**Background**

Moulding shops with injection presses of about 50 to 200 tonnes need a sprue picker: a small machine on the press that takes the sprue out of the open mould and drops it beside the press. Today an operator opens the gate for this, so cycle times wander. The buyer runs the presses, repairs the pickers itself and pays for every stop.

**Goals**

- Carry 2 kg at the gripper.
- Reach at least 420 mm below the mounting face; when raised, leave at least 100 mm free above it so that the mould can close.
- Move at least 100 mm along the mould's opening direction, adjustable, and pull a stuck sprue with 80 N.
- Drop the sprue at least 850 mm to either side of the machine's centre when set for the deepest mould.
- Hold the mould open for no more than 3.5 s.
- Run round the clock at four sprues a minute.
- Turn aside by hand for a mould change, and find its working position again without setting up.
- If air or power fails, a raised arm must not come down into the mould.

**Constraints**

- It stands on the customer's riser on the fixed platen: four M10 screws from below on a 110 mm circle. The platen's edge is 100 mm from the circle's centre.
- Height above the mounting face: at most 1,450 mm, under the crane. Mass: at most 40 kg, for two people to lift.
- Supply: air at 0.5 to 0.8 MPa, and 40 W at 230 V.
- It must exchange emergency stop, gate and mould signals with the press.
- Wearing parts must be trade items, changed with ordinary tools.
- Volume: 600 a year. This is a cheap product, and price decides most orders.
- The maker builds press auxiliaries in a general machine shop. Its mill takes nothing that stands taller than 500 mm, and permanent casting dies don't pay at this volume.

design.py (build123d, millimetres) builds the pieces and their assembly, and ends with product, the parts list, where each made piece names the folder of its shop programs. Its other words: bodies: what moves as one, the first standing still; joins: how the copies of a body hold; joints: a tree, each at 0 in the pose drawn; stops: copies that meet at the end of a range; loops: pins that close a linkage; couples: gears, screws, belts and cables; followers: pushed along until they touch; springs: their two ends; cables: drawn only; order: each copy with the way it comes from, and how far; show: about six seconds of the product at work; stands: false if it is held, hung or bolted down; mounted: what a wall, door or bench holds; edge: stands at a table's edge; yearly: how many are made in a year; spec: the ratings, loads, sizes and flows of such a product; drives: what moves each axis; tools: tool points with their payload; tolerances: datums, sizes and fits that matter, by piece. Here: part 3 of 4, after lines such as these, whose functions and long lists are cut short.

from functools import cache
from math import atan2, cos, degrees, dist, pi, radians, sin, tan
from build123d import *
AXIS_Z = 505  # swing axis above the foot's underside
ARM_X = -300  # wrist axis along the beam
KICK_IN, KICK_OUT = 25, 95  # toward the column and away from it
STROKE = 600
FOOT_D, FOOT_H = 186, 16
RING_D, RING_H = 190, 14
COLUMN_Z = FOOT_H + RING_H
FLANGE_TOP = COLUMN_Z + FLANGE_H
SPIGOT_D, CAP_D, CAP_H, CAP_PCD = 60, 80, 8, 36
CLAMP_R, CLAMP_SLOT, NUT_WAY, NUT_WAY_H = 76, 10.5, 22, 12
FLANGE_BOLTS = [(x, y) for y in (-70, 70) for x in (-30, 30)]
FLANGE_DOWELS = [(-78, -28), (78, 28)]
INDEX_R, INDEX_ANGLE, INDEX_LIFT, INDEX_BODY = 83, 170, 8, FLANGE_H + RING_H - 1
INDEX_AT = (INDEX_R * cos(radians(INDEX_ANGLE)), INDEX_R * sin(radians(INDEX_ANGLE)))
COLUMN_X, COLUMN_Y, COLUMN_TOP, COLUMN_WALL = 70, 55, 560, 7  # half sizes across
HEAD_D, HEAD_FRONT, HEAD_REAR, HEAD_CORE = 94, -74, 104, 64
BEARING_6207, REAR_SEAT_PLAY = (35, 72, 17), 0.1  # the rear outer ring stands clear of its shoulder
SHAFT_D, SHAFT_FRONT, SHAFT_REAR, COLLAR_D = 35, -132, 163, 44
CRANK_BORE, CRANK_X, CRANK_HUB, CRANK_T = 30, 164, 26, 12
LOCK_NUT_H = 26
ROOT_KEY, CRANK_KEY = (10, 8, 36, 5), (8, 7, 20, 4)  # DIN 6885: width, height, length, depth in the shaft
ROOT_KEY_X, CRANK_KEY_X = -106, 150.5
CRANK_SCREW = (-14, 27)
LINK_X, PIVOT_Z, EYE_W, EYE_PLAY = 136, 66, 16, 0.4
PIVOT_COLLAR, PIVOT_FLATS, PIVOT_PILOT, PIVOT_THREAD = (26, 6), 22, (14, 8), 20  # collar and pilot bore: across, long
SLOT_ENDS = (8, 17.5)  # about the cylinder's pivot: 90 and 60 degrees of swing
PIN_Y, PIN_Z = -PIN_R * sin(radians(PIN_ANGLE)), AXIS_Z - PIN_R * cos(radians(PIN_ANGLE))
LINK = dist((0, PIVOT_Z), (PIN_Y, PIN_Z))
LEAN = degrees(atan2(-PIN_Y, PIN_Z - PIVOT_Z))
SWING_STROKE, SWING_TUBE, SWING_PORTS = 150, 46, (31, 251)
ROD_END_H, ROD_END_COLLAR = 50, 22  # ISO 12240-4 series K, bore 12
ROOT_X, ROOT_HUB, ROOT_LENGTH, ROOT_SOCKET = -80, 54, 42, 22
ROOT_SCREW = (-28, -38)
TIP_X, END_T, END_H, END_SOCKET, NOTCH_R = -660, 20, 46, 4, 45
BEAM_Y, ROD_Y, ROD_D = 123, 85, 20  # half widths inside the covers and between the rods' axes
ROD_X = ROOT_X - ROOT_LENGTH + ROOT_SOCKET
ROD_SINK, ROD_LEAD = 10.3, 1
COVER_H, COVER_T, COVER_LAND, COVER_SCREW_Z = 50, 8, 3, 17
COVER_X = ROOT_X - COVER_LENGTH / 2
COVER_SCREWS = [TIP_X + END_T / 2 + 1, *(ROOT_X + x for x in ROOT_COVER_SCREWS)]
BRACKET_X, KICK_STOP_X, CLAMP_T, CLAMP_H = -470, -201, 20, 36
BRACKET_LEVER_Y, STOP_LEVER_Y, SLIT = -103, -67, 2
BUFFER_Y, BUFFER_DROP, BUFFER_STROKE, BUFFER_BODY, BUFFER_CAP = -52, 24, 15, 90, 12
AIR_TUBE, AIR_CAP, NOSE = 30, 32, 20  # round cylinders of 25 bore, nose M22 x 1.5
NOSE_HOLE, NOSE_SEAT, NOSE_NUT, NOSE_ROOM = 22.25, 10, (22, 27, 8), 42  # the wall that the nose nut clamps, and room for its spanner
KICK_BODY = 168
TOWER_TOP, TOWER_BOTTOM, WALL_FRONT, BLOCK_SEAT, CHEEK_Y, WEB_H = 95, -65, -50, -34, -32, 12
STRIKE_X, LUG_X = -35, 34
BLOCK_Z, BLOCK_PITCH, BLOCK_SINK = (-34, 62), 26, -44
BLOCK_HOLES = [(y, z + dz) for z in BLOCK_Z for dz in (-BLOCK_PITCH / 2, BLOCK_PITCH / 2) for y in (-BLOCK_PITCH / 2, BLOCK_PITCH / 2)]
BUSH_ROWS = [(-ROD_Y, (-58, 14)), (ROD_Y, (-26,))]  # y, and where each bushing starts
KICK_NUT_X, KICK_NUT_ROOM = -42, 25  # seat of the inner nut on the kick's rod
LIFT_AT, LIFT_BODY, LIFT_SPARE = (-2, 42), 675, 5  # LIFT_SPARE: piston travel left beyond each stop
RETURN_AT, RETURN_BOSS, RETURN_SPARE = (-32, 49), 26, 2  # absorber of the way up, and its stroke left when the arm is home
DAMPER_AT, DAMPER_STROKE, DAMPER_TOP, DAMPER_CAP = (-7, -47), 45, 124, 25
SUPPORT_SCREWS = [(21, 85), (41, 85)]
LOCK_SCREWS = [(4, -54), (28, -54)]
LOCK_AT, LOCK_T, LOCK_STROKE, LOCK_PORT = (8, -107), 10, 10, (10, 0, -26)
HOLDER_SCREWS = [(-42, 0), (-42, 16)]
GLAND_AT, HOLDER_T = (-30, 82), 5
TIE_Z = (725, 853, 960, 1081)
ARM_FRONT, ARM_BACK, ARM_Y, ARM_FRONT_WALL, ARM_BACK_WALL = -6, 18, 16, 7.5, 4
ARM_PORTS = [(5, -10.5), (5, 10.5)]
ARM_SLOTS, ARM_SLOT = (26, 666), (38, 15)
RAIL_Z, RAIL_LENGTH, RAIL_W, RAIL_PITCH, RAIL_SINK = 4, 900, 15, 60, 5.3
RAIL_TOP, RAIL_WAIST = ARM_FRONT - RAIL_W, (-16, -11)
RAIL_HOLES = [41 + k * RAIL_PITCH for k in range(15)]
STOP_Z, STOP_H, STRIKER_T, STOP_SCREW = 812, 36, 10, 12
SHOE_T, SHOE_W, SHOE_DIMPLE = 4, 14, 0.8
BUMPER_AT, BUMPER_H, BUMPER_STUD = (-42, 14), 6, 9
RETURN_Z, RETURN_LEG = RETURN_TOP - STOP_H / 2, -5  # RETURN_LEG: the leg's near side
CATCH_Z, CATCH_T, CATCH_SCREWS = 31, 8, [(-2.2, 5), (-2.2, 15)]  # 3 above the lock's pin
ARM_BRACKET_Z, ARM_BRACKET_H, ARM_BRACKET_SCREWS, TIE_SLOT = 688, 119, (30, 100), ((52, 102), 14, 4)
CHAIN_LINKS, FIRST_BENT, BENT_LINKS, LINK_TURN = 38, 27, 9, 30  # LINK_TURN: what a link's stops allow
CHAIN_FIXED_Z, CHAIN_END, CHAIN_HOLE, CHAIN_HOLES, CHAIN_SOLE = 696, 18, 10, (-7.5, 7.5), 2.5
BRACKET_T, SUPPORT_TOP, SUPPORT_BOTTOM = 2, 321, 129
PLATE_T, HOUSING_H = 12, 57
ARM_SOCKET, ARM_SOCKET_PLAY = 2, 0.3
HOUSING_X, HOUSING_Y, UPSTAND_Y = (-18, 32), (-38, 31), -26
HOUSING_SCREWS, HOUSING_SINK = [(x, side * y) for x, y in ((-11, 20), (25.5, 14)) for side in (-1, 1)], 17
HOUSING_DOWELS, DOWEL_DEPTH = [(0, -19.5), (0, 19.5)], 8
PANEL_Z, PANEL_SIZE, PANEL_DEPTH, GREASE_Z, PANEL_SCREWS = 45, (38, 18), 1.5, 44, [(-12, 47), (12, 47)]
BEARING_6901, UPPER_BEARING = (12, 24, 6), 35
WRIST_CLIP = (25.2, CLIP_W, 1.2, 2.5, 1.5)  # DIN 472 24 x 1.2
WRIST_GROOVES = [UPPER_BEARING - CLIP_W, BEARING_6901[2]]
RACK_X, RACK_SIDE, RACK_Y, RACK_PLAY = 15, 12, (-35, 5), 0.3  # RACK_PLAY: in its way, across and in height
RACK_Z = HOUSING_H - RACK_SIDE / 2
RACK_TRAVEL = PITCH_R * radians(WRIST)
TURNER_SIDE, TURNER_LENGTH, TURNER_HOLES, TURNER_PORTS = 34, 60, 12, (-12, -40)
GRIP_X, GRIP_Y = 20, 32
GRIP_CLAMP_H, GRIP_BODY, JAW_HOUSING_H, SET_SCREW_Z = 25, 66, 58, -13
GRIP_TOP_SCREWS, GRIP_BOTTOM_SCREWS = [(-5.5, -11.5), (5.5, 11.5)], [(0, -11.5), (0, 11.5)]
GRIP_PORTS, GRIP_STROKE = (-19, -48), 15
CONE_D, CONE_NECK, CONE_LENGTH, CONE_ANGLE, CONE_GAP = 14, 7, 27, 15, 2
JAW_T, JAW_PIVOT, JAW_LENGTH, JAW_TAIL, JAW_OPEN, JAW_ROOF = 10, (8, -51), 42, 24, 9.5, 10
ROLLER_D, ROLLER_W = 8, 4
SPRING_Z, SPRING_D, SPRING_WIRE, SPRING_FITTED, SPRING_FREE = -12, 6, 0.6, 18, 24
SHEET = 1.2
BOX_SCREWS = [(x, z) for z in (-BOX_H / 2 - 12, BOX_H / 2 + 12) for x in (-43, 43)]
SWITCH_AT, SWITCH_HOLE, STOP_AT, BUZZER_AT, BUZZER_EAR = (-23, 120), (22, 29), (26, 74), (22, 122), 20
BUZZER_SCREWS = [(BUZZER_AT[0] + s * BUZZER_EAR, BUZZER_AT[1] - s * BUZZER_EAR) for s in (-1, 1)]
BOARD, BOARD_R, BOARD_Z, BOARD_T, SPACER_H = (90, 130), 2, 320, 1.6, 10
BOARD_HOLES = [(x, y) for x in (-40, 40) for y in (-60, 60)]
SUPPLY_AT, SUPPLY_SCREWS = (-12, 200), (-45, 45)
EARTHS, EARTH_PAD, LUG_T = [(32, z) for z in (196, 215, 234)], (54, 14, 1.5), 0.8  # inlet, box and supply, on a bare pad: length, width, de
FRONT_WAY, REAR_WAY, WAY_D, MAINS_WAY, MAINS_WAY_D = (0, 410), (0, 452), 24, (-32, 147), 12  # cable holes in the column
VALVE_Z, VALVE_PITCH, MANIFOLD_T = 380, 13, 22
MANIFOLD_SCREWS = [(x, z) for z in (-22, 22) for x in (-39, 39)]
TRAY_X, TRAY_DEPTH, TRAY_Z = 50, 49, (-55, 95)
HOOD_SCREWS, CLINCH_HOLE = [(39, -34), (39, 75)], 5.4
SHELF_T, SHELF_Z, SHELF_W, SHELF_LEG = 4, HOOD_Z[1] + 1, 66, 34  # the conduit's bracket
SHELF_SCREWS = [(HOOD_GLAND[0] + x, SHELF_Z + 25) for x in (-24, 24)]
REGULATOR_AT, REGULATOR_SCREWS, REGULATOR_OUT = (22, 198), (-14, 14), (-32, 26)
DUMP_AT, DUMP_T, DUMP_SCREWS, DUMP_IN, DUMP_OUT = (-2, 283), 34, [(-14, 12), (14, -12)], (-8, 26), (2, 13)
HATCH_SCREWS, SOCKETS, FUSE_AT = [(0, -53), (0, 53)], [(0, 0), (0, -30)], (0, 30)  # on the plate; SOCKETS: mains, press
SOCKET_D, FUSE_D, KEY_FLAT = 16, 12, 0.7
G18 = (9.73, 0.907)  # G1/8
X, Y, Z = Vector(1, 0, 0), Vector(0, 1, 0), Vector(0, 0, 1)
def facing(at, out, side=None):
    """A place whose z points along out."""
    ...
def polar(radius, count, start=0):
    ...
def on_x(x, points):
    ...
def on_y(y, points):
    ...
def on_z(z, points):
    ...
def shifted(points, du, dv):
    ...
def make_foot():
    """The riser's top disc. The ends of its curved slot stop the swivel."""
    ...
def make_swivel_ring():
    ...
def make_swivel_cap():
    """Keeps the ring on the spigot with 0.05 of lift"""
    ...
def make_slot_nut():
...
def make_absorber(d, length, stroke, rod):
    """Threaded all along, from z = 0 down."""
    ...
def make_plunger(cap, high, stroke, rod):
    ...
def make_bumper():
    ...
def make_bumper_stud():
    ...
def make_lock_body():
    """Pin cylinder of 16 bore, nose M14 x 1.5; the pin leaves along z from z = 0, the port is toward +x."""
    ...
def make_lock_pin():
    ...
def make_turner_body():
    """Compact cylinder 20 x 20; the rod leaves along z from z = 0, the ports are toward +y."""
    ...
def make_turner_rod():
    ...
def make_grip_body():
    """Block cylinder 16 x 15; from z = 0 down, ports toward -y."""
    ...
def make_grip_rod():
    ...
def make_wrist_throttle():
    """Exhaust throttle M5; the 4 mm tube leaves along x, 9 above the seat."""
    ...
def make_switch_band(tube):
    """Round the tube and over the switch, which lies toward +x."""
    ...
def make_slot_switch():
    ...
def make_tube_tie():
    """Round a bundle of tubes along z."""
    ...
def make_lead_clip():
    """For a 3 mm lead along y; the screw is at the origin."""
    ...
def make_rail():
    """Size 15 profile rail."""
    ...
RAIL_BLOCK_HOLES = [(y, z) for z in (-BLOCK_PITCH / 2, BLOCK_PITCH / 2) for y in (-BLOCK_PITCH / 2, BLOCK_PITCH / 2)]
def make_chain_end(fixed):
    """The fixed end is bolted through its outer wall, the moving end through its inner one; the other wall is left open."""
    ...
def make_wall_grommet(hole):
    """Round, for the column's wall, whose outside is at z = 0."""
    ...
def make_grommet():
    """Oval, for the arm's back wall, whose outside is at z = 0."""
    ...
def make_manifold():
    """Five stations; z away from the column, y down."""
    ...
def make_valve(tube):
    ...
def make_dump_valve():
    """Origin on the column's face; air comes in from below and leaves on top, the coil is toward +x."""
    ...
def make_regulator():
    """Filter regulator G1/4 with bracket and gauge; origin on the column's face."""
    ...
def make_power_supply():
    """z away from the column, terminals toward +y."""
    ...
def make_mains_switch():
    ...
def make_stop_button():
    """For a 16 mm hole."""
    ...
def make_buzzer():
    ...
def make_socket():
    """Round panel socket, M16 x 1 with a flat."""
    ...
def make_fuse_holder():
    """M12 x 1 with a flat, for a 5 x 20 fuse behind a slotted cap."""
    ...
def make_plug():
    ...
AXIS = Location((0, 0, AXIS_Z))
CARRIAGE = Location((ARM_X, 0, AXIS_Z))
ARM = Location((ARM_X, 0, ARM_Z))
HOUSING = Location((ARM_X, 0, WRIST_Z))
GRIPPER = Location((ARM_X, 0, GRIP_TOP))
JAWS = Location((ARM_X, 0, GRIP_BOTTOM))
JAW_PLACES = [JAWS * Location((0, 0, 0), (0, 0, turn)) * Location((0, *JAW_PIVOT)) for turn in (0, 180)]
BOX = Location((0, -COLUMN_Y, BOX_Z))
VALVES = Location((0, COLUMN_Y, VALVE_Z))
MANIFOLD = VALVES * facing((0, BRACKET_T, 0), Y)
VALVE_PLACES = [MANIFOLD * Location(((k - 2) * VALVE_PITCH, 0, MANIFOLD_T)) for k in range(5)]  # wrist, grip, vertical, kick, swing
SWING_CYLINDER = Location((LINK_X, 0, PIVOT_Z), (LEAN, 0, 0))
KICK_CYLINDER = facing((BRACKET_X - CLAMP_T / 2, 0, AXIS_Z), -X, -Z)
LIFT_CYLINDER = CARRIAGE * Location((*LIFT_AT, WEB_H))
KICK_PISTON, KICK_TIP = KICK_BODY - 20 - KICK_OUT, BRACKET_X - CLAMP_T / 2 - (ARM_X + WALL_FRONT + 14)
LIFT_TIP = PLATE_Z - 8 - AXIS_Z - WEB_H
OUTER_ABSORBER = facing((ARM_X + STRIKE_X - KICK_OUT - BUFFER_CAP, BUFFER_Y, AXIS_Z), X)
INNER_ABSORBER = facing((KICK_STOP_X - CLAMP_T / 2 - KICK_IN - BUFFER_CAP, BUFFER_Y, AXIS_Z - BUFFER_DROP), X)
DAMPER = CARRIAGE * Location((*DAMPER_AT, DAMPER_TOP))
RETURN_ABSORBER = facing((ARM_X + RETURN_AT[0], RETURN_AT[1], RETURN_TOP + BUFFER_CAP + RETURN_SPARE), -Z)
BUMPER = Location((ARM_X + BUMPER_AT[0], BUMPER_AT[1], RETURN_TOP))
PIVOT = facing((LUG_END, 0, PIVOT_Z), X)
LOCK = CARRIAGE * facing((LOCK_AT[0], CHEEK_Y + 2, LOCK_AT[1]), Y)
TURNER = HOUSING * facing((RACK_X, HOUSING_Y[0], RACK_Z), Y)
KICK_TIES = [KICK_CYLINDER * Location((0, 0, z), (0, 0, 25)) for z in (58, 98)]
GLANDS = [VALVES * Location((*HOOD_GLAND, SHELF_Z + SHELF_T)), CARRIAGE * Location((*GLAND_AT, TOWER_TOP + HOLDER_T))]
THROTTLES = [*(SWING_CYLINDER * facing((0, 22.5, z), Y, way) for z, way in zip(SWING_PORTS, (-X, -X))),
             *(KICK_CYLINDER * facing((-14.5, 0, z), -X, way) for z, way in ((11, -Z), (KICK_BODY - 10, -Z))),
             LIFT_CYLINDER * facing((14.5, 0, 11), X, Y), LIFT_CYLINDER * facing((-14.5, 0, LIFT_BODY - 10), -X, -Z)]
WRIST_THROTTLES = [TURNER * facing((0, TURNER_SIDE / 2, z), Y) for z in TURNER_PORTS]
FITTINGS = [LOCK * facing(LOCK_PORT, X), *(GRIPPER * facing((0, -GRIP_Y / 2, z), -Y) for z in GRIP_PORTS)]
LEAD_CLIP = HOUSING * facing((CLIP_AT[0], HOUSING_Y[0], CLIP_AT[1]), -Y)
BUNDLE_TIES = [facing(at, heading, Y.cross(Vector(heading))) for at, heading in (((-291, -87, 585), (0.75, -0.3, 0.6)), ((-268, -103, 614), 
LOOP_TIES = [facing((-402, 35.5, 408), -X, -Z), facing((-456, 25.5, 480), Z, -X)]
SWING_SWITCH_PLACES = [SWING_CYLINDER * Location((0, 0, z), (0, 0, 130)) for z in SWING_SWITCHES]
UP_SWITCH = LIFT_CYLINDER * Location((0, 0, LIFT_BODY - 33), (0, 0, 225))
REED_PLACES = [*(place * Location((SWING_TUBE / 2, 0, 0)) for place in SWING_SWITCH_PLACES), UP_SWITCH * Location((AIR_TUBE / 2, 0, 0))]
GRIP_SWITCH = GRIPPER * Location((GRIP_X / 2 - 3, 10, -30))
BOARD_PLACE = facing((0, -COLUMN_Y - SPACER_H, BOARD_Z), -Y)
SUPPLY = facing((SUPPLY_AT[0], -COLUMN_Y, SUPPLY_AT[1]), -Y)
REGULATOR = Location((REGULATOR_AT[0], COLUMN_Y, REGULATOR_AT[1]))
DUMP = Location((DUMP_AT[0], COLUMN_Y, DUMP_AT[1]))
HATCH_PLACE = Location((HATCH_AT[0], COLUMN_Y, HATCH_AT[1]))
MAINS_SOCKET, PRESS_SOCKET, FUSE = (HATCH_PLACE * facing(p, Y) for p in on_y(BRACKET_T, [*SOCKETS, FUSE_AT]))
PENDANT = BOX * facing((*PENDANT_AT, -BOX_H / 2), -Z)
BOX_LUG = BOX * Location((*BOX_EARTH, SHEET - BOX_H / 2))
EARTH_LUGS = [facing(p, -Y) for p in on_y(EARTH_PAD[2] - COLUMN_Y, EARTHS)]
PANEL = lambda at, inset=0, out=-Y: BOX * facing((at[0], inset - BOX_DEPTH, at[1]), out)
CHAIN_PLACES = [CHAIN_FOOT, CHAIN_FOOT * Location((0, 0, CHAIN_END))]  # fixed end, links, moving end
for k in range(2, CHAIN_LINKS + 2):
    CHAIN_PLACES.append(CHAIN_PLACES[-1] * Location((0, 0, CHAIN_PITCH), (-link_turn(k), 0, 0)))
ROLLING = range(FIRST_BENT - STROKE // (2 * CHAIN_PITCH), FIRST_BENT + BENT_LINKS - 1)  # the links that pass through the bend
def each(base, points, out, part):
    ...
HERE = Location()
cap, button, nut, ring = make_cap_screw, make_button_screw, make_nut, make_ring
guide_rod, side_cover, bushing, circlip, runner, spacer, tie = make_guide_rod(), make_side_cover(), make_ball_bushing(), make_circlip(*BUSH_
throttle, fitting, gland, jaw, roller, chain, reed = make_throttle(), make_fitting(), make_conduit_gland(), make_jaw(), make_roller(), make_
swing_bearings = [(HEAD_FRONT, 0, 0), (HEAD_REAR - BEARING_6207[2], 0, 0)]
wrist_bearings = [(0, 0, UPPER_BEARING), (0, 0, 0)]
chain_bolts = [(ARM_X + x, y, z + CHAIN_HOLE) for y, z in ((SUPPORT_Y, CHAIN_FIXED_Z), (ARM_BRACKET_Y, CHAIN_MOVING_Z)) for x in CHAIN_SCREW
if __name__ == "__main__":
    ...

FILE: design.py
    PIN = Location((0, PIN_Y, PIN_Z))
    lug, toothed, tube_tie = ring(4.3, 9, LUG_T), ring(4.3, 8, LUG_T), make_tube_tie()
    assembly = Compound(children=[
        HERE * make_foot(),  # Foot-1
        Location((0, 0, FOOT_H)) * make_swivel_ring(),  # Swivel ring-1
        Location((0, 0, COLUMN_Z + 0.05)) * make_swivel_cap(),  # Swivel cap-1
        *each(HERE, on_z(COLUMN_Z + 0.05 + CAP_H, polar(CAP_PCD / 2, 3)), Z, cap(8, 20)),  # Cap screw
        Location((0, CLAMP_R, NUT_WAY_H)) * make_slot_nut(),  # Slot nut-1
        Location((0, CLAMP_R, FLANGE_TOP)) * ring(10.5, 20, 2),  # Swivel washer-1
        Location((0, CLAMP_R, FLANGE_TOP + 2), (0, 0, 55)) * make_lever(10, 50),  # Swivel lever-1
        Location((*INDEX_AT, FLANGE_TOP), (0, 0, 30)) * make_index_body(),  # Index body-1
        Location((*INDEX_AT, FLANGE_TOP)) * make_index_pin(),  # Index pin-1
        *each(HERE, on_z(COLUMN_Z - 12, FLANGE_DOWELS), Z, make_dowel(6, 20)),  # Flange dowel
        HERE * make_column(),  # Column-1
        *each(HERE, on_z(FLANGE_TOP, FLANGE_BOLTS), Z, cap(10, 30)),  # Flange bolt
        *each(AXIS, swing_bearings, X, ring(53.6, *BEARING_6207[1:])),  # Swing bearing outer
        *each(AXIS, swing_bearings, X, ring(BEARING_6207[0], 53.4, BEARING_6207[2])),  # Swing bearing inner
        AXIS * facing((0, 0, 0), X) * make_swing_shaft(),  # Swing shaft-1
        AXIS * facing((HEAD_FRONT + BEARING_6207[2], 0, 0), X) * make_bearing_sleeve(),  # Bearing sleeve-1
        AXIS * facing((HEAD_REAR, 0, 0), X) * make_shaft_nut(),  # Shaft nut-1
        AXIS * facing((ROOT_KEY_X, SHAFT_D / 2 - ROOT_KEY[3], 0), Y) * make_key(*ROOT_KEY),  # Root key-1
        AXIS * facing((CRANK_KEY_X, CRANK_BORE / 2 - CRANK_KEY[3], 0), Y) * make_key(*CRANK_KEY),  # Crank key-1
        Location((CRANK_X, 0, AXIS_Z)) * make_crank(),  # Crank-1
        AXIS * facing((CRANK_X + CRANK_SCREW[0], -22, CRANK_SCREW[1]), -Y) * cap(8, 40),  # Crank screw-1
        SWING_CYLINDER * make_swing_barrel(),  # Swing barrel-1
        SWING_CYLINDER * make_swing_rod(),  # Swing rod-1
        SWING_CYLINDER * Location((0, 0, LINK - ROD_END_H - 6), (0, 0, 30)) * nut(12, 18, 6),  # Rod end nut-1
        SWING_CYLINDER * Location((0, 0, LINK)) * make_rod_end(),  # Rod end-1
        SWING_CYLINDER * Location((0, 0, LINK)) * make_rod_end_ball(),  # Rod end ball-1
        PIVOT * make_pivot_screw(),  # Pivot screw-1
        PIVOT * Location((0, 0, JOURNAL_END)) * ring(10.5, 20, 2),  # Pivot washer-1
        PIVOT * Location((0, 0, JOURNAL_END + 2)) * nut(10, 16, 8.4, 3),  # Pivot nut-1
        PIN * facing((LINK_X - EYE_W / 2, 0, 0), -X) * cap(12, 55),  # Crank pin-1
        PIN * facing((LINK_X + EYE_W / 2, 0, 0), X) * make_pin_spacer(),  # Pin spacer-1
        PIN * facing((CRANK_X, 0, 0), X) * ring(13, 24, 2.5),  # Pin washer-1
        PIN * facing((CRANK_X + 2.5, 0, 0), X) * nut(12, 18, 10.8, 3.6),  # Pin nut-1
        Location((ROOT_X, 0, AXIS_Z)) * make_root_bracket(),  # Root bracket-1
        AXIS * facing((ROOT_X + ROOT_SCREW[0], -20, ROOT_SCREW[1]), -Y) * cap(10, 40),  # Root screw-1
        *each(AXIS, on_x(ROD_X, ROD_POINTS), -X, guide_rod),  # Guide rod
        *each(AXIS, on_x(ROOT_X - ROD_SINK, ROD_POINTS), X, cap(10, 25)),  # Rod screw
        *each(AXIS, on_x(TIP_X + ROD_SINK, ROD_POINTS), -X, cap(10, 25)),  # Rod screw
        Location((TIP_X, 0, AXIS_Z)) * make_end_plate(),  # End plate-1
        *[AXIS * Location((COVER_X, 0, 0), (turn, 0, 0)) * Location((0, BEAM_Y, 0)) * side_cover for turn in (180, 0)],  # Side cover
        *[AXIS * facing((x, side * (BEAM_Y + COVER_LAND), z), Y * side) * cap(5, 10) for side in (-1, 1) for x in COVER_SCREWS for z in (-COVER_SCREW_Z, COVER_SCREW_Z)],  # Cover screw
        Location((BRACKET_X, 0, AXIS_Z)) * make_kick_bracket(),  # Kick bracket-1
        Location((KICK_STOP_X, 0, AXIS_Z)) * make_kick_stop(),  # Kick stop-1
        *each(AXIS, on_z(CLAMP_H / 2, [(BRACKET_X, BRACKET_LEVER_Y), (KICK_STOP_X, STOP_LEVER_Y)]), Z, ring(8.4, 16, 1.6)),  # Lever washer
        AXIS * Location((BRACKET_X, BRACKET_LEVER_Y, CLAMP_H / 2 + 1.6), (0, 0, 8)) * make_lever(8, 35),  # Clamp lever-1
        AXIS * Location((KICK_STOP_X, STOP_LEVER_Y, CLAMP_H / 2 + 1.6), (0, 0, 192)) * make_lever(8, 35),  # Clamp lever-2
        KICK_CYLINDER * make_round_barrel(KICK_BODY, KICK_IN + KICK_OUT, -X),  # Kick barrel-1
        KICK_CYLINDER * make_round_rod(KICK_PISTON, KICK_TIP),  # Kick rod-1
        *[place * facing((0, 0, -NOSE_SEAT), -Z) * nut(*NOSE_NUT) for place in (KICK_CYLINDER, LIFT_CYLINDER)],  # Nose nut
        CARRIAGE * facing((WALL_FRONT, 0, 0), -X) * nut(10, 16, 5),  # Rod nut-1
        *[place * make_absorber(14, BUFFER_BODY, BUFFER_STROKE, 4) for place in (OUTER_ABSORBER, INNER_ABSORBER)],  # Kick absorber
        *[place * make_plunger(12, BUFFER_CAP, BUFFER_STROKE, 4) for place in (OUTER_ABSORBER, INNER_ABSORBER)],  # Kick plunger
        AXIS * facing((BRACKET_X - CLAMP_T / 2, BUFFER_Y, 0), -X) * nut(14, 21, 7),  # Thin nut M14-1
        CARRIAGE * facing((LUG_X - 0.5, BUFFER_Y, -BUFFER_DROP), X) * nut(14, 21, 7),  # Thin nut M14-2
        CARRIAGE * make_carriage(),  # Carriage-1
        *each(CARRIAGE, [(start + 0.05, y, 0) for y, starts in BUSH_ROWS for start in starts], X, bushing),  # Ball bushing
        *each(CARRIAGE, [(x, y, 0) for y, x in clip_places()], X, circlip),  # Circlip
        *[CARRIAGE * Location((0, 0, z)) * runner for z in BLOCK_Z],  # Rail block
        *each(CARRIAGE, on_x(BLOCK_SINK, BLOCK_HOLES), -X, cap(4, 14)),  # Block screw

        LIFT_CYLINDER * make_round_barrel(LIFT_BODY, STROKE + 2 * LIFT_SPARE, X),  # Lift barrel-1
        LIFT_CYLINDER * make_round_rod(LIFT_BODY - 20 - LIFT_SPARE, LIFT_TIP),  # Lift rod-1
        ARM * Location((*LIFT_AT, ARM_SOCKET)) * nut(10, 16, 5),  # Rod nut-2
        ARM * Location((*LIFT_AT, ARM_SOCKET - PLATE_T - 5)) * nut(10, 16, 5),  # Rod nut-3
        CARRIAGE * facing((KICK_NUT_X, 0, 0), X) * nut(10, 16, 5),  # Rod nut-4
        DAMPER * make_absorber(20, 120, DAMPER_STROKE, 6),  # Lift absorber-1
        DAMPER * make_plunger(18, DAMPER_CAP, DAMPER_STROKE, 6),  # Lift plunger-1
        CARRIAGE * Location((*DAMPER_AT, TOWER_TOP)) * nut(20, 30, 10),  # Absorber nut-1
        CARRIAGE * Location((LOCK_AT[0], CHEEK_Y, LOCK_AT[1])) * make_lock_bracket(),  # Lock bracket-1
        *each(CARRIAGE, on_y(CHEEK_Y - LOCK_T, LOCK_SCREWS), -Y, cap(5, 20)),  # Lock screw
        LOCK * make_lock_body(),  # Lock cylinder-1
        LOCK * make_lock_pin(),  # Lock pin-1
        CARRIAGE * facing((LOCK_AT[0], CHEEK_Y - LOCK_T, LOCK_AT[1]), -Y) * nut(14, 21, 7),  # Thin nut M14-3
        RETURN_ABSORBER * make_absorber(14, BUFFER_BODY, BUFFER_STROKE, 4),  # Return absorber-1
        RETURN_ABSORBER * Location((0, 0, RETURN_SPARE - BUFFER_STROKE)) * make_plunger(12, BUFFER_CAP, BUFFER_STROKE, 4),  # Return plunger-1
        CARRIAGE * Location((*RETURN_AT, WEB_H)) * nut(14, 21, 7),  # Thin nut M14-4
        CARRIAGE * Location((0, 0, TOWER_TOP)) * make_conduit_holder(),  # Conduit holder-1
        *each(CARRIAGE, on_z(TOWER_TOP + HOLDER_T, HOLDER_SCREWS), Z, cap(5, 12)),  # Holder screw
        CARRIAGE * make_chain_support(),  # Chain support-1
        *each(CARRIAGE, on_y(CHEEK_Y - BRACKET_T, SUPPORT_SCREWS), -Y, cap(5, 12)),  # Support screw
        CHAIN_PLACES[0] * make_chain_end(True),  # Chain foot-1
        *[place * chain for place in CHAIN_PLACES[1:-1]],  # Chain link
        CHAIN_PLACES[-1] * make_chain_end(False),  # Chain head-1
        *each(Location((0, BRACKET_T + CHAIN_SOLE, 0)), chain_bolts, Y, button(4, 8)),  # Chain screw
        *each(HERE, chain_bolts, -Y, nut(4, 7, 3.2)),  # Chain nut
        *[place * gland for place in GLANDS],  # Conduit gland
        *[place * Location((0, 0, -t - 6)) * nut(32, 38, 6) for place, t in zip(GLANDS, (SHELF_T, HOLDER_T))],  # Gland nut
        ARM * make_arm(),  # Arm-1
        *[ARM * facing((ARM_BACK, 0, z), X, Z) * make_grommet() for z in ARM_SLOTS],  # Grommet
        ARM * Location((0, 0, RAIL_Z)) * make_rail(),  # Rail-1
        *each(ARM, [(RAIL_TOP + RAIL_SINK, 0, z) for z in RAIL_HOLES], -X, cap(4, 16)),  # Rail screw
        Location((ARM_X, 0, STOP_Z)) * make_stroke_stop(),  # Stroke stop-1
        Location((ARM_X, 0, RETURN_Z)) * make_return_stop(),  # Return stop-1
        facing((ARM_X + RAIL_TOP, 0, STOP_Z), -X) * make_stop_shoe(),  # Stop shoe-1
        *each(HERE, [(ARM_X + RAIL_TOP - SHOE_T + SHOE_DIMPLE - 20, 0, STOP_Z + z) for z in (-STOP_SCREW, STOP_SCREW)], -X, cap(6, 20)),  # Stop screw
        facing((ARM_X + RAIL_TOP - 20, 0, RETURN_Z + STOP_SCREW), -X) * cap(6, 20),  # Stop screw-3
        BUMPER * make_bumper(),  # Bumper-1
        BUMPER * make_bumper_stud(),  # Bumper stud-1
        ARM * Location((0, -ARM_Y, CATCH_Z)) * make_lock_catch(),  # Lock catch-1
        *each(ARM, on_y(-ARM_Y - CATCH_T + 4.2, shifted(CATCH_SCREWS, 0, CATCH_Z)), -Y, cap(4, 12)),  # Catch screw
        ARM * Location((0, 0, ARM_BRACKET_Z)) * make_chain_bracket(),  # Chain bracket-1
        *each(ARM, [(ARM_BACK + BRACKET_T, 2, ARM_BRACKET_Z + z) for z in ARM_BRACKET_SCREWS], X, button(4, 6)),  # Bracket screw
        HOUSING * Location((0, 0, HOUSING_H)) * make_foot_plate(),  # Foot plate-1
        *each(HOUSING, on_z(HOUSING_H + 6.5, ARM_PORTS), -Z, cap(6, 20)),  # Arm screw
        HOUSING * make_wrist_housing(),  # Wrist housing-1
        *each(HOUSING, on_z(HOUSING_SINK, HOUSING_SCREWS), -Z, cap(5, 50)),  # Housing screw
        *each(HOUSING, on_z(HOUSING_H - DOWEL_DEPTH, HOUSING_DOWELS), Z, make_dowel(4, 2 * DOWEL_DEPTH)),  # Housing dowel
        HOUSING * make_wrist_cover(),  # Wrist cover-1
        *each(HOUSING, on_x(PANEL_X - SHEET, PANEL_SCREWS), -X, button(3, 6)),  # Wrist cover screw
        HOUSING * facing((PANEL_X - SHEET, 0, GREASE_Z), -X) * button(4, 5),  # Grease plug-1
        LEAD_CLIP * make_lead_clip(),  # Lead clip-1
        LEAD_CLIP * Location((0, 0, 1.5)) * cap(4, 8),  # Clip screw-1
        *each(HOUSING, [(0, 0, z) for z in WRIST_GROOVES], Z, make_circlip(*WRIST_CLIP)),  # Wrist circlip
        *each(HOUSING, wrist_bearings, Z, ring(16.4, *BEARING_6901[1:])),  # Wrist bearing outer
        *each(HOUSING, wrist_bearings, Z, ring(BEARING_6901[0], 15.8, BEARING_6901[2])),  # Wrist bearing inner
        HOUSING * make_pinion_shaft(),  # Pinion shaft-1
        HOUSING * Location((RACK_X, 0, RACK_Z)) * make_rack(),  # Rack-1
        HOUSING * facing((RACK_X, RACK_Y[1] + RACK_TRAVEL + 16, RACK_Z), Y) * make_set_screw(6, 16),  # Wrist stop-1
        HOUSING * facing((RACK_X, HOUSING_Y[1], RACK_Z), Y) * nut(6, 10, 3),  # Wrist stop nut-1
        TURNER * make_turner_body(),  # Wrist cylinder-1
        TURNER * make_turner_rod(),  # Wrist rod-1
        *each(TURNER, on_z(5 - TURNER_LENGTH, TURNER_SCREWS), -Z, cap(4, 65)),  # Wrist screw
        HOUSING * make_gripper_clamp(),  # Gripper clamp-1
        HOUSING * facing((0, -PINION_FLAT[0] - 10, SET_SCREW_Z), -Y) * make_set_screw(5, 10),  # Clamp set screw-1
        GRIPPER * make_grip_body(),  # Grip cylinder-1
        GRIPPER * make_grip_rod(),  # Grip rod-1
        *each(HOUSING, on_z(-5, GRIP_TOP_SCREWS), Z, cap(3, 25)),  # Grip top screw
        JAWS * make_jaw_housing(),  # Jaw housing-1
        *each(JAWS, on_z(-JAW_ROOF, GRIP_BOTTOM_SCREWS), -Z, cap(3, 16)),  # Grip bottom screw
        JAWS * Location((0, 0, -CONE_GAP)) * make_cone(),  # Cone-1
        *[place * jaw for place in JAW_PLACES],  # Jaw
        *[place * facing((-GRIP_X / 2, 0, 0), X) * make_dowel(4, GRIP_X) for place in JAW_PLACES],  # Jaw pin
        *[place * facing((-ROLLER_W / 2, *JAW_ROLLER), X) * roller for place in JAW_PLACES],  # Roller
        *[place * facing((-JAW_T / 2, *JAW_ROLLER), X) * make_dowel(3, JAW_T) for place in JAW_PLACES],  # Roller pin
        JAWS * facing((0, -SPRING_FITTED / 2, JAW_PIVOT[1] + SPRING_Z), Y) * make_jaw_spring(),  # Jaw spring-1
        *[place * throttle for place in THROTTLES],  # Throttle
        *[place * make_wrist_throttle() for place in WRIST_THROTTLES],  # Wrist throttle
        *[place * fitting for place in FITTINGS],  # Fitting
        *[place * reed for place in REED_PLACES],  # Reed switch
        *[place * make_switch_band(SWING_TUBE) for place in SWING_SWITCH_PLACES],  # Swing band
        UP_SWITCH * make_switch_band(AIR_TUBE),  # Arm band-1
        GRIP_SWITCH * make_slot_switch(),  # Grip switch-1
        *[Location((ARM_X + LIFT_AT[0], LIFT_AT[1], z + dz)) * tie for z in TIE_Z for dz in (-4, 4)],  # Cable tie
        *[place * tie for place in KICK_TIES],  # Cable tie
        *[place * tube_tie for place in BUNDLE_TIES + LOOP_TIES],  # Tube tie
        BOX * make_control_box(),  # Control box-1
        *each(BOX, on_y(-SHEET, BOX_SCREWS), -Y, cap(5, 8)),  # Box screw
        PANEL(SWITCH_AT) * make_mains_switch(),  # Mains switch-1
        PANEL(STOP_AT) * make_stop_button(),  # Stop button-1
        PANEL(STOP_AT, SHEET, Y) * nut(16, 19, 3),  # Panel nut-1
        PENDANT * Location((0, 0, -SHEET - 3)) * nut(16, 19, 3),  # Panel nut-2
        PANEL(BUZZER_AT, SHEET, Y) * make_buzzer(),  # Buzzer-1
        *[PANEL(at) * button(3, 8) for at in BUZZER_SCREWS],  # Buzzer screw
        *[PANEL(at, SHEET + 4, Y) * nut(3, 5.5, 2.4) for at in BUZZER_SCREWS],  # Buzzer nut
        PENDANT * make_socket(),  # Pendant socket-1
        PENDANT * make_plug(),  # Pendant plug-1
        HATCH_PLACE * make_socket_plate(),  # Socket plate-1
        MAINS_SOCKET * make_socket(),  # Mains socket-1
        PRESS_SOCKET * make_socket(),  # Press socket-1
        *[place * Location((0, 0, -BRACKET_T - 3)) * nut(SOCKET_D, 19, 3) for place in (MAINS_SOCKET, PRESS_SOCKET)],  # Panel nut
        FUSE * make_fuse_holder(),  # Fuse holder-1
        FUSE * Location((0, 0, -BRACKET_T - 3)) * nut(FUSE_D, 15, 3),  # Fuse nut-1
        *each(HATCH_PLACE, on_y(BRACKET_T + LUG_T, HATCH_SCREWS), Y, cap(4, 10)),  # Plate screw
        *[facing((x, side * COLUMN_Y, z), Y * side) * make_wall_grommet(WAY_D) for side, (x, z) in ((-1, FRONT_WAY), (1, REAR_WAY))],  # Cable grommet
        facing((MAINS_WAY[0], -COLUMN_Y, MAINS_WAY[1]), -Y) * make_wall_grommet(MAINS_WAY_D),  # Mains grommet-1
        BOARD_PLACE * make_relay_board(),  # Relay board-1
        *each(BOARD_PLACE, on_z(-SPACER_H, BOARD_HOLES), Z, spacer),  # Board spacer
        *each(BOARD_PLACE, on_z(BOARD_T, BOARD_HOLES), Z, cap(3, 6)),  # Board screw
        SUPPLY * make_power_supply(),  # Power supply-1
        *each(SUPPLY, [(0, y, 1) for y in SUPPLY_SCREWS], Z, cap(4, 8)),  # Supply screw
        *[place * lug for place in (*EARTH_LUGS, BOX_LUG)],  # Earth lug
        *[place * Location((0, 0, LUG_T)) * toothed for place in (*EARTH_LUGS, BOX_LUG)],  # Toothed washer
        *each(HATCH_PLACE, on_y(BRACKET_T, HATCH_SCREWS), Y, toothed),  # Toothed washer
        *[place * Location((0, 0, 2 * LUG_T)) * cap(4, 8) for place in EARTH_LUGS],  # Earth screw
        BOX_LUG * facing((0, 0, -SHEET), -Z) * button(4, 8),  # Earth stud-1
        BOX_LUG * Location((0, 0, 2 * LUG_T)) * nut(4, 7, 3.2),  # Earth nut-1
        VALVES * make_valve_tray(),  # Valve tray-1
        *[VALVES * facing((side * (TRAY_X - BRACKET_T), y, z), X * -side) * make_clinch_nut() for side in (-1, 1) for y, z in HOOD_SCREWS],  # Clinch nut
        MANIFOLD * make_manifold(),  # Manifold-1
        *[place * make_valve(4) for place in VALVE_PLACES[:2]],  # Valve
        VALVE_PLACES[3] * make_valve(6),  # Kick valve-1
        *[place * make_valve(6) for place in VALVE_PLACES[2::2]],  # Double valve
        *each(MANIFOLD, on_z(MANIFOLD_T, MANIFOLD_SCREWS), Z, cap(4, 30)),  # Manifold screw
        VALVES * make_valve_cover(),  # Valve cover-1
        *[VALVES * facing((side * (TRAY_X + SHEET), y, z), X * side) * button(4, 6) for side in (-1, 1) for y, z in HOOD_SCREWS],  # Valve cover screw
        VALVES * make_conduit_bracket(),  # Conduit bracket-1
        *each(VALVES, on_y(SHELF_T, SHELF_SCREWS), Y, cap(5, 12)),  # Conduit screw
        DUMP * make_dump_valve(),  # Dump valve-1
        *each(DUMP, on_y(DUMP_T, DUMP_SCREWS), Y, cap(4, 40)),  # Dump screw
        REGULATOR * make_regulator(),  # Regulator-1
        *each(REGULATOR, [(x, 2, 32) for x in REGULATOR_SCREWS], Y, cap(4, 8)),  # Regulator screw
    ])


# ---------------------------------------------------------------- product
WHITE, BLACK_STEEL, NATURAL, BRIGHT = "#f1f2f4 paint", "blackened steel", "#d3d6da aluminium", "zinc steel"
ALU, CAST_ALU, PROFILE_ALU, SHEET_STEEL = "aluminium 6061-T6", "aluminium A356", "aluminium 6063-T6", "steel DC01"


def made(name, material, finish, **more):
    return {name: {"folder": name.lower().replace(" ", "_"), "material": material, "finish": finish, **more}}


def standard(finish, **names):
    return {name.replace("_", " "): {"bought": size, "finish": finish} for name, size in names.items()}


def patched(finish, **names):
    """Screws with a short grip are bought with a polyamide patch on the thread, DIN 267-28."""
    return standard(finish, **{name: f"{size} with thread lock patch" for name, size in names.items()})


def unit(name, material, finish, grams, *threads, **more):
    return {"bought": name, "material": material, "finish": finish, "grams": grams, **({"threads": list(threads)} if threads else {}), **more}


def male(d, pitch, z0, z1):
    return {"male": True, "d": d, "pitch": pitch, "from": [0, 0, z0], "to": [0, 0, z1]}


def female(d, pitch, at, into, depth):
    return {"male": False, "d": d, "pitch": pitch, "from": list(at), "to": list(Vector(at) + into * depth)}


def copies(name, *numbers):
    """Name-1 to Name-n, or the numbers given."""
    return [f"{name}-{k}" for k in (range(1, numbers[0] + 1) if len(numbers) == 1 else numbers)]


def one(*names):
    return [name if name[-1].isdigit() and "-" in name else f"{name}-1" for name in names]


def put(names, way=None, travel=30, **more):
    return {"put": one(names) if isinstance(names, str) and names[0] != "@" else [names] if isinstance(names, str) else names, **({"from": list(way), "travel": travel} if way else {}), **more}


def group(name, *steps):
    return {"group": name, "steps": list(steps)}


def spot(place, *point):
    return list((place * Location(point or (0, 0, 0))).position)


def way(place, direction):
    return Vector(spot(place, *direction)) - place.position


def joint(name, kind, on, moves, at, axis, span=None, **more):
    return {"name": name, "type": kind, "on": on, "moves": moves, "at": list(at), "axis": list(axis), **({"range": span} if span else {}), **more}


STEEL, STAINLESS = "steel C45", "stainless steel 304"
SWING_NAME, KICK_NAME = "air cylinder 40 x 150, cushioned, rear eye", "air cylinder ISO 6432 25 x 120"
ROD_EXTENSION = -LIFT_TIP - LIFT_SPARE - 50  # over the standard's 50 from shoulder to tip
LIFT_NAME = f"air cylinder ISO 6432 25 x {STROKE + 2 * LIFT_SPARE}, cushioned, piston rod extended by {ROD_EXTENSION}"
TURNER_NAME, GRIP_NAME = "compact air cylinder 20 x 20, with front pilot and rubber end buffers", "block air cylinder 16 x 15"
LOCK_NAME, BUMPER_NAME = "pin cylinder 16 x 10, extended by a spring of 48 to 57 N, with pull knob", "rubber bumper 16 x 6 on an M6 stud"
GUIDE_NAME, VALVE_NAME = "linear guide size 15, rail 900 with two sealed ball blocks", "valve terminal, five 5/3 closed-centre solenoid valves, each with two coils 24 V 1 W on one plug, with silencers"
RETURN_ABSORBER_NAME = "hydraulic shock absorber M14 x 1.5, stroke 15, 20 J, spring return"
INDEX_NAME, ROD_END_NAME = "long index plunger M10 x 1, sprung, with pull ring", "spherical rod end M12 x 1.25, bore 12"
KICK_ABSORBER_NAME, LIFT_ABSORBER_NAME = "hydraulic shock absorber M14 x 1.5, stroke 15, spring return", "hydraulic shock absorber M20 x 1.5, stroke 45, spring return"
CHAIN_NAME = "cable chain 15 x 25, pitch 20, bend radius 38, with end pieces"
round_threads = lambda length, front: (male(22, 1.5, 0, -NOSE), female(*G18, front * 14.5 + Z * 11, -front, 7), female(*G18, (-14.5, 0, length - 10), X, 7))

pieces = {
    **made("Foot", "mild steel S235", WHITE), **made("Swivel ring", "mild steel S235", BLACK_STEEL), **made("Swivel cap", "mild steel S235", BLACK_STEEL),
    **made("Slot nut", STEEL, BLACK_STEEL), **made("Column", CAST_ALU, WHITE), **made("Swing shaft", STEEL, BLACK_STEEL),
    **made("Crank", CAST_ALU, WHITE), **made("Pin spacer", "free-cutting steel 11SMnPb30", BRIGHT), **made("Root bracket", CAST_ALU, WHITE),
    **made("Guide rod", "hardened shaft steel", "chrome"), **made("End plate", ALU, WHITE), **made("Side cover", PROFILE_ALU, "#e6e8ee aluminium"),
    **made("Kick bracket", ALU, NATURAL), **made("Kick stop", ALU, NATURAL), **made("Carriage", CAST_ALU, WHITE), **made("Lock bracket", ALU, WHITE),
    **made("Conduit holder", "structural steel S355", WHITE), **made("Chain support", SHEET_STEEL, WHITE), **made("Arm", PROFILE_ALU, "#b9bec6 aluminium"),
    **made("Stroke stop", STEEL, "#a39582 steel"), **made("Stop shoe", STEEL, BLACK_STEEL), **made("Return stop", STEEL, BLACK_STEEL), **made("Lock catch", "alloy steel 42CrMo4", BLACK_STEEL),
    **made("Chain bracket", SHEET_STEEL, WHITE), **made("Foot plate", ALU, "#8f8e86 aluminium"), **made("Wrist housing", ALU, "#6f6e6a aluminium"),
    **made("Pinion shaft", "alloy steel 42CrMo4", "steel"), **made("Rack", STEEL, "steel"), **made("Gripper clamp", ALU, "#b3ae9f aluminium"),
    **made("Jaw housing", STEEL, "#b5a897 steel"), **made("Cone", "bearing steel 100Cr6", "steel"), **made("Roller", "bearing steel 100Cr6", "steel"),
    **made("Jaw", "alloy steel 42CrMo4", "#cfc8bd steel"), **made("Jaw spring", "spring steel", "steel"), **made("Control box", SHEET_STEEL, WHITE),
    **made("Valve tray", SHEET_STEEL, "#8b8b88 paint"), **made("Valve cover", SHEET_STEEL, WHITE), **made("Relay board", "FR4", "green"),
    **made("Bearing sleeve", "mild steel S235", "steel"), **made("Pivot screw", STEEL, BLACK_STEEL), **made("Socket plate", SHEET_STEEL, BRIGHT),
    **made("Conduit bracket", "mild steel S235", WHITE), **made("Wrist cover", SHEET_STEEL, "#5c5b57 paint"),
    **standard(BLACK_STEEL, Cap_screw="ISO4762 M8x20", Flange_bolt="ISO4762 M10x30", Crank_screw="ISO4762 M8x40", Crank_pin="ISO4762 M12x55", Root_screw="ISO4762 M10x40",
               Block_screw="ISO4762 M4x14", Lock_screw="ISO4762 M5x20", Holder_screw="ISO4762 M5x12", Chain_screw="ISO7380 M4x8", Chain_nut="ISO4032 M4",
               Rail_screw="ISO4762 M4x16", Stop_screw="ISO4762 M6x20", Housing_screw="ISO4762 M5x50", Wrist_stop="ISO4026 M6x16", Wrist_screw="ISO4762 M4x65",
               Clamp_set_screw="ISO4026 M5x10", Grip_top_screw="ISO4762 M3x25", Grip_bottom_screw="ISO4762 M3x16", Manifold_screw="ISO4762 M4x30", Dump_screw="ISO4762 M4x40"),
    **patched(BLACK_STEEL, Rod_screw="ISO4762 M10x25", Cover_screw="ISO4762 M5x10", Support_screw="ISO4762 M5x12", Catch_screw="ISO4762 M4x12", Bracket_screw="ISO7380 M4x6",
              Arm_screw="ISO4762 M6x20", Box_screw="ISO4762 M5x8", Conduit_screw="ISO4762 M5x12", Clip_screw="ISO4762 M4x8"),
    **patched(BRIGHT, Supply_screw="ISO4762 M4x8", Valve_cover_screw="ISO7380 M4x6", Regulator_screw="ISO4762 M4x8", Wrist_cover_screw="ISO7380 M3x6"),
    **standard(BRIGHT, Swivel_washer="ISO7089 M10", Rod_end_nut="ISO4035 M12x1.25", Pin_washer="ISO7089 M12", Pin_nut="ISO7040 M12", Lever_washer="ISO7089 M8",
               Rod_nut="ISO4035 M10x1.25", Thin_nut_M14="ISO4035 M14x1.5", Absorber_nut="ISO4035 M20x1.5", Grease_plug="ISO7380 M4x5", Wrist_stop_nut="ISO4035 M6",
               Buzzer_screw="ISO7380 M3x8", Buzzer_nut="ISO4032 M3", Clinch_nut="CLINCH M4", Board_screw="ISO4762 M3x6", Earth_screw="ISO4762 M4x8",
               Earth_stud="ISO7380 M4x8", Earth_nut="ISO4032 M4", Pivot_washer="ISO7089 M10", Pivot_nut="ISO7040 M10", Plate_screw="ISO4762 M4x10"),
    **standard("steel", Flange_dowel="ISO2338 6x20", Housing_dowel="ISO2338 4x16", Jaw_pin="ISO2338 4x20", Roller_pin="ISO2338 3x10", Wrist_bearing_outer="BEARING 6901", Wrist_bearing_inner="BEARING 6901"),
    "Swivel lever": unit("ratchet clamp lever M10 x 50", "zinc", "#f0602c paint", 150, male(10, 1.5, 0, -50)),
    "Clamp lever": unit("ratchet clamp lever M8 x 35", "zinc", "#f0602c paint", 95, male(8, 1.25, 0, -35)),
    "Index body": unit(INDEX_NAME, STEEL, BRIGHT, 17, male(10, 1, 0, -INDEX_BODY)),
    "Index pin": unit(INDEX_NAME, STEEL, "chrome", 12),
    "Swing bearing outer": unit("ball bearing 6207-2RS", "bearing steel 100Cr6", "steel", 170),
    "Swing bearing inner": unit("ball bearing 6207-2RS", "bearing steel 100Cr6", "steel", 120),
    "Shaft nut": unit("precision lock nut M35 x 1.5", STEEL, BLACK_STEEL, 320, female(SHAFT_D, 1.5, (0, 0, 0), Z, LOCK_NUT_H)),
    "Root key": unit("parallel key DIN 6885 A 10 x 8 x 36", STEEL, "steel", 21),
    "Crank key": unit("parallel key DIN 6885 A 8 x 7 x 20", STEEL, "steel", 8),
    "Swing barrel": unit(SWING_NAME, STAINLESS, "chrome", 560, *(female(*G18, (0, 22.5, z), -Y, 7) for z in SWING_PORTS)),
    "Swing rod": unit(SWING_NAME, STEEL, "chrome", 440, male(12, 1.25, LINK - ROD_END_H - 9, LINK - ROD_END_H + 18)),
    "Rod end": unit(ROD_END_NAME, STEEL, BRIGHT, 90, female(12, 1.25, (0, 0, -ROD_END_H), Z, 22)),
    "Rod end ball": unit(ROD_END_NAME, "bearing steel 100Cr6", "chrome", 25),
    "Nose nut": unit("nose nut M22 x 1.5 for round cylinders", STEEL, BRIGHT, 16, female(22, 1.5, (0, 0, 0), Z, NOSE_NUT[2])),
    "Kick barrel": unit(KICK_NAME, ALU, NATURAL, 190, *round_threads(KICK_BODY, -X)),
    "Kick rod": unit(KICK_NAME, STEEL, "chrome", 130, male(10, 1.25, KICK_TIP + 24, KICK_TIP)),
    "Lift barrel": unit(LIFT_NAME, ALU, "#d9d8d2 aluminium", 490, *round_threads(LIFT_BODY, X)),
    "Lift rod": unit(LIFT_NAME, STEEL, "chrome", 510, male(10, 1.25, LIFT_TIP + 30, LIFT_TIP)),
    "Kick absorber": unit(KICK_ABSORBER_NAME, STEEL, BLACK_STEEL, 75, male(14, 1.5, 0, -BUFFER_BODY)),
    "Kick plunger": unit(KICK_ABSORBER_NAME, STEEL, "chrome", 8),
    "Return absorber": unit(RETURN_ABSORBER_NAME, STEEL, BLACK_STEEL, 75, male(14, 1.5, 0, -BUFFER_BODY)),
    "Return plunger": unit(RETURN_ABSORBER_NAME, STEEL, "chrome", 8),
    "Lift absorber": unit(LIFT_ABSORBER_NAME, STEEL, "#dcdcdc steel", 220, male(20, 1.5, 0, -120)),
    "Lift plunger": unit(LIFT_ABSORBER_NAME, STEEL, BLACK_STEEL, 25),
    "Ball bushing": unit("linear ball bushing LM20UU", "bearing steel 100Cr6", "steel", 87),
    "Circlip": unit("internal circlip DIN 472 32 x 1.2", "spring steel", BLACK_STEEL, 2, flexible=True),
    "Wrist circlip": unit("internal circlip DIN 472 24 x 1.2", "spring steel", BLACK_STEEL, 1.5, flexible=True),
    "Rail": unit(GUIDE_NAME, STEEL, "#77756f steel", 1300),
    "Rail block": unit(GUIDE_NAME, STEEL, "steel", 180, *(female(4, 0.7, p, X, 5.5) for p in on_x(BLOCK_SEAT, RAIL_BLOCK_HOLES))),
    "Bumper": unit(BUMPER_NAME, "rubber NBR", "black rubber", 1),
    "Bumper stud": unit(BUMPER_NAME, STEEL, BRIGHT, 4, male(6, 1, 0, -BUMPER_STUD)),
    "Lock cylinder": unit(LOCK_NAME, "brass C360", "brass", 85, male(14, 1.5, 0, -21), female(5, 0.8, LOCK_PORT, -X, 5)),
    "Lock pin": unit(LOCK_NAME, STEEL, BLACK_STEEL, 30),
    "Chain link": unit(CHAIN_NAME, "PA6-GF30", "#1d1d22 plastic", 5),
    "Chain foot": unit(CHAIN_NAME, "PA6-GF30", "#1d1d22 plastic", 6),
    "Chain head": unit(CHAIN_NAME, "PA6-GF30", "#1d1d22 plastic", 6),
    "Cable grommet": unit("round grommet for a 24 mm hole in a 7 mm wall", "rubber EPDM", "black rubber", 2),
    "Mains grommet": unit("round grommet for a 12 mm hole in a 7 mm wall", "rubber EPDM", "black rubber", 1),
    "Grommet": unit("oval grommet 38 x 15 for a 4 mm wall", "rubber EPDM", "black rubber", 1),
    "Conduit gland": unit("conduit gland M32 x 1.5 for 34 mm corrugated conduit", "PA6", "black plastic", 20, male(32, 1.5, 0, -11)),
    "Gland nut": unit("gland lock nut M32 x 1.5", "PA6", "black plastic", 4, female(32, 1.5, (0, 0, 0), Z, 6)),
    "Wrist cylinder": unit(TURNER_NAME, ALU, "#d2d0c4 aluminium", 125, *(female(5, 0.8, (0, TURNER_SIDE / 2, z), -Y, 5) for z in TURNER_PORTS)),
    "Wrist rod": unit(TURNER_NAME, STEEL, "chrome", 25, male(5, 0.8, RACK_Y[0] - HOUSING_Y[0], RACK_Y[0] - HOUSING_Y[0] + 6)),
    "Grip cylinder": unit(GRIP_NAME, ALU, "#dfe3e0 aluminium", 85, *(female(3, 0.5, p, -Z, 7) for p in on_z(0, GRIP_TOP_SCREWS)),
                          *(female(3, 0.5, p, Z, 7) for p in on_z(-GRIP_BODY, GRIP_BOTTOM_SCREWS)), *(female(5, 0.8, (0, -GRIP_Y / 2, z), Y, 5) for z in GRIP_PORTS)),
    "Grip rod": unit(GRIP_NAME, STEEL, "chrome", 16, male(5, 0.8, -GRIP_BODY - CONE_GAP, -GRIP_BODY - CONE_GAP - 6)),
    "Wrist throttle": unit("exhaust throttle M5 for 4 mm tube, swivel elbow", "PBT-GF30", "#1f86d8 plastic", 7, male(5, 0.8, 0, -4)),
    "Throttle": unit("exhaust throttle G1/8 for 6 mm tube, with a button that vents trapped air", "PBT-GF30", "black plastic", 18, male(*G18, 0, -6)),
    "Fitting": unit("push-in fitting M5 for 4 mm tube", "brass C360", "chrome", 3, male(5, 0.8, 0, -4)),
    "Reed switch": unit("reed switch 24 V 100 mA, two wires, for round cylinders", "PBT-GF30", "black plastic", 3),

    "Swing band": unit("switch band clip for a 46 mm tube", STAINLESS, "stainless steel", 6, flexible=True),
    "Arm band": unit("switch band clip for a 30 mm tube", STAINLESS, "stainless steel", 4, flexible=True),
    "Grip switch": unit("reed switch 24 V, clip-in, for a 4 mm slot", "PBT-GF30", "black plastic", 3),
    "Cable tie": unit("cable tie 3.5 x 150", "PA6", "black plastic", 0.6, flexible=True),
    "Tube tie": unit("cable tie 3.5 x 100", "PA6", "black plastic", 0.4, flexible=True),
    "Lead clip": unit("screw-on cable clip for a 3 mm lead", "PA6", "black plastic", 0.5),
    "Mains switch": unit("double-pole rocker switch 250 V 16 A, snap-in 22 x 29", "PA6", "black plastic", 16),
    "Stop button": unit("latching stop button 16 mm, two normally closed contacts, 24 V 3 A", "PC", "#d02a22 plastic", 14, male(16, 1, 0, -12)),
    "Panel nut": unit("panel nut M16 x 1", "brass C360", "chrome", 3, female(16, 1, (0, 0, 0), Z, 3)),
    "Buzzer": unit("flange buzzer 24 V 0.3 W", "ABS", "black plastic", 14),
    "Pendant socket": unit("keyed round socket M16, 26 poles, for the pendant", "zinc", "chrome", 12, male(16, 1, 0, -9), male(16, 1, 2, 8)),
    "Pendant plug": unit("keyed round plug M16, 26 poles, with bend guard", "zinc", "#55504e steel", 30, female(16, 1, (0, 0, 2.5), Z, 5.5)),
    "Mains socket": unit("keyed round mains inlet M16, 250 V 6 A, live, neutral and earth", "zinc", "chrome", 12, male(16, 1, 0, -9)),
    "Fuse holder": unit("panel fuse holder M12 x 1, 250 V, with a 5 x 20 fuse T 2 A", "bakelite", "black plastic", 6, male(12, 1, 0, -10)),
    "Fuse nut": unit("panel nut M12 x 1", "brass C360", "chrome", 2, female(FUSE_D, 1, (0, 0, 0), Z, 3)),
    "Press socket": unit("keyed round socket M16, 19 poles, for the press interlocks", "zinc", "chrome", 12, male(16, 1, 0, -9)),
    "Board spacer": unit("hexagon spacer M3 x 10, male and female", "brass C360", "brass", 2, male(3, 0.5, 0, -6), female(3, 0.5, (0, 0, SPACER_H), -Z, 7)),
    "Power supply": unit("enclosed power supply 100 to 240 V in, 24 V 1.6 A 40 W out, with fuse and terminal cover", ALU, "aluminium", 200),
    "Earth lug": unit("ring terminal M4 for the earth wire", "copper", "tin", 0.4),
    "Toothed washer": unit("toothed lock washer DIN 6798 A 4.3", "spring steel", BRIGHT, 0.2),
    "Dump valve": unit("soft-start and dump valve 3/2 G1/4, vents without power, coil 24 V 1 W, with silencer", ALU, "#d8d8d4 paint", 190),
    "Manifold": unit(VALVE_NAME, ALU, "aluminium", 300),
    "Valve": unit(VALVE_NAME, ALU, "#d8d8d4 paint", 75),
    "Kick valve": unit(VALVE_NAME, ALU, "#d8d8d4 paint", 75),
    "Double valve": unit(VALVE_NAME, ALU, "#d8d8d4 paint", 75),
    "Regulator": unit("air filter regulator G1/4, 0.05 to 0.85 MPa, with gauge and bracket", ALU, "#3a3c40 paint", 260),
}
pieces["Swing shaft"]["threads"] = [male(SHAFT_D, 1.5, CRANK_SEAT_X, HEAD_REAR - 1)]
pieces["Swivel ring"]["threads"] = [female(10, 1, (*INDEX_AT, RING_H), -Z, RING_H)]
pieces["Kick bracket"]["threads"] = [female(14, 1.5, (CLAMP_T / 2, BUFFER_Y, 0), -X, CLAMP_T)]
pieces["Pivot screw"]["threads"] = [male(12, 1.75, PIVOT_TIP, -PIVOT_PILOT[1] + 0.4), male(10, 1.5, PIVOT_END, JOURNAL_END + 1.5)]
pieces["Carriage"]["threads"] = [female(14, 1.5, (LUG_X - 0.5, BUFFER_Y, -BUFFER_DROP), -X, 19), female(20, 1.5, (*DAMPER_AT, TOWER_TOP), -Z, 30), female(14, 1.5, (*RETURN_AT, WEB_H), -Z, 2 * WEB_H - 1)]
pieces["Wrist housing"]["threads"] = [female(6, 1, (RACK_X, HOUSING_Y[1], RACK_Z), -Y, 6)]

bodies = {
    "foot": one("Foot", "Swivel cap") + copies("Cap screw", 3),
    "column": one("Column", "Swivel ring", "Slot nut", "Swivel washer", "Swivel lever", "Index body", "Pivot screw", "Pivot washer", "Pivot nut", "Control box", "Mains switch", "Stop button", "Buzzer",
                  "Pendant socket", "Pendant plug", "Socket plate", "Mains socket", "Press socket", "Relay board", "Power supply", "Earth stud", "Earth nut", "Valve tray", "Manifold", "Kick valve",
                  "Valve cover", "Regulator", "Dump valve", "Conduit bracket", "Conduit gland", "Gland nut", "Fuse holder", "Fuse nut", "Mains grommet")
    + [c for name, n in (("Flange dowel", 2), ("Flange bolt", 4), ("Swing bearing outer", 2), ("Box screw", 4), ("Panel nut", 4), ("Buzzer screw", 2), ("Board spacer", 4), ("Board screw", 4),
                         ("Supply screw", 2), ("Buzzer nut", 2), ("Cable grommet", 2), ("Clinch nut", 4), ("Valve", 2), ("Double valve", 2), ("Earth lug", 4), ("Earth screw", 3), ("Toothed washer", 6),
                         ("Plate screw", 2), ("Dump screw", 2), ("Conduit screw", 2), ("Manifold screw", 4), ("Valve cover screw", 4), ("Regulator screw", 2)) for c in copies(name, n)],
    "index pin": one("Index pin"),
    "swing barrel": one("Swing barrel") + copies("Throttle", 2) + copies("Reed switch", 2) + copies("Swing band", 2),
    "swing rod": one("Swing rod", "Rod end nut", "Rod end"),
    "beam": one("Root bracket", "Swing shaft", "Bearing sleeve", "Shaft nut", "Root key", "Crank key", "Crank", "Crank screw", "Root screw",
                "End plate", "Kick bracket", "Kick stop", "Kick barrel", "Kick absorber", "Thin nut M14", "Nose nut", "Tube tie-4") + copies("Throttle", 3, 4) + copies("Cable tie", 9, 10)
    + [c for name, n in (("Swing bearing inner", 2), ("Guide rod", 2), ("Rod screw", 4), ("Side cover", 2), ("Cover screw", 12), ("Lever washer", 2), ("Clamp lever", 2)) for c in copies(name, n)],
    "crank pin": one("Crank pin", "Rod end ball", "Pin spacer", "Pin washer", "Pin nut"),
    "outer plunger": one("Kick plunger"),
    "carriage": one("Carriage", "Kick rod", "Rod nut", "Kick absorber-2", "Lift barrel", "Lift absorber", "Absorber nut", "Lock bracket", "Lock cylinder", "Conduit holder", "Chain support",
                    "Chain foot", "Conduit gland-2", "Gland nut-2", "Fitting", "Reed switch-3", "Arm band", "Nose nut-2", "Rod nut-4", "Return absorber")
    + copies("Thin nut M14", 2, 3, 4) + copies("Throttle", 5, 6) + copies("Tube tie", 3)
    + [c for name, n in (("Ball bushing", 3), ("Circlip", 6), ("Rail block", 2), ("Block screw", 8), ("Lock screw", 2), ("Holder screw", 2), ("Support screw", 2), ("Chain screw", 2), ("Chain nut", 2),
                         ("Cable tie", 8), ("Chain link", ROLLING[0] - 1)) for c in copies(name, n)],
    **{f"chain link {k}": [f"Chain link-{k}"] for k in ROLLING},
    "inner plunger": ["Kick plunger-2"],
    "lift plunger": one("Lift plunger"),
    "return plunger": one("Return plunger"),
    "lock pin": one("Lock pin"),
    "arm": one("Arm", "Rail", "Lift rod", "Return stop", "Bumper", "Bumper stud", "Lock catch", "Chain bracket", "Foot plate", "Wrist housing", "Wrist cover", "Grease plug", "Wrist stop",
               "Wrist stop nut", "Wrist cylinder", "Lead clip", "Clip screw", "Chain head", "Stop screw-3")
    + copies("Rod nut", 2, 3) + copies("Chain screw", 3, 4) + copies("Chain nut", 3, 4) + copies("Chain link", *range(ROLLING.stop, CHAIN_LINKS + 1))
    + [c for name, n in (("Rail screw", 15), ("Grommet", 2), ("Catch screw", 2), ("Bracket screw", 2), ("Arm screw", 2), ("Housing screw", 4), ("Housing dowel", 2), ("Wrist cover screw", 2),
                         ("Wrist circlip", 2), ("Wrist bearing outer", 2), ("Wrist screw", 4), ("Wrist throttle", 2)) for c in copies(name, n)],
    "stroke stop": one("Stroke stop", "Stop shoe") + copies("Stop screw", 2),
    "rack": one("Rack", "Wrist rod"),
    "gripper": one("Pinion shaft", "Gripper clamp", "Clamp set screw", "Grip cylinder", "Jaw housing", "Grip switch") + copies("Fitting", 2, 3)
    + [c for name in ("Wrist bearing inner", "Grip top screw", "Grip bottom screw", "Jaw pin") for c in copies(name, 2)],
    "cone": one("Cone", "Grip rod"),
    "far jaw": one("Jaw", "Roller", "Roller pin", "Jaw spring"),
    "near jaw": ["Jaw-2", "Roller-2", "Roller pin-2"],
}

LINK_WAY, FULL_SWING = way(SWING_CYLINDER, Z), SLOT_ENDS[0] - LEAN
link_body = lambda k: "carriage" if k < ROLLING.start else "arm" if k >= ROLLING.stop else f"chain link {k}"
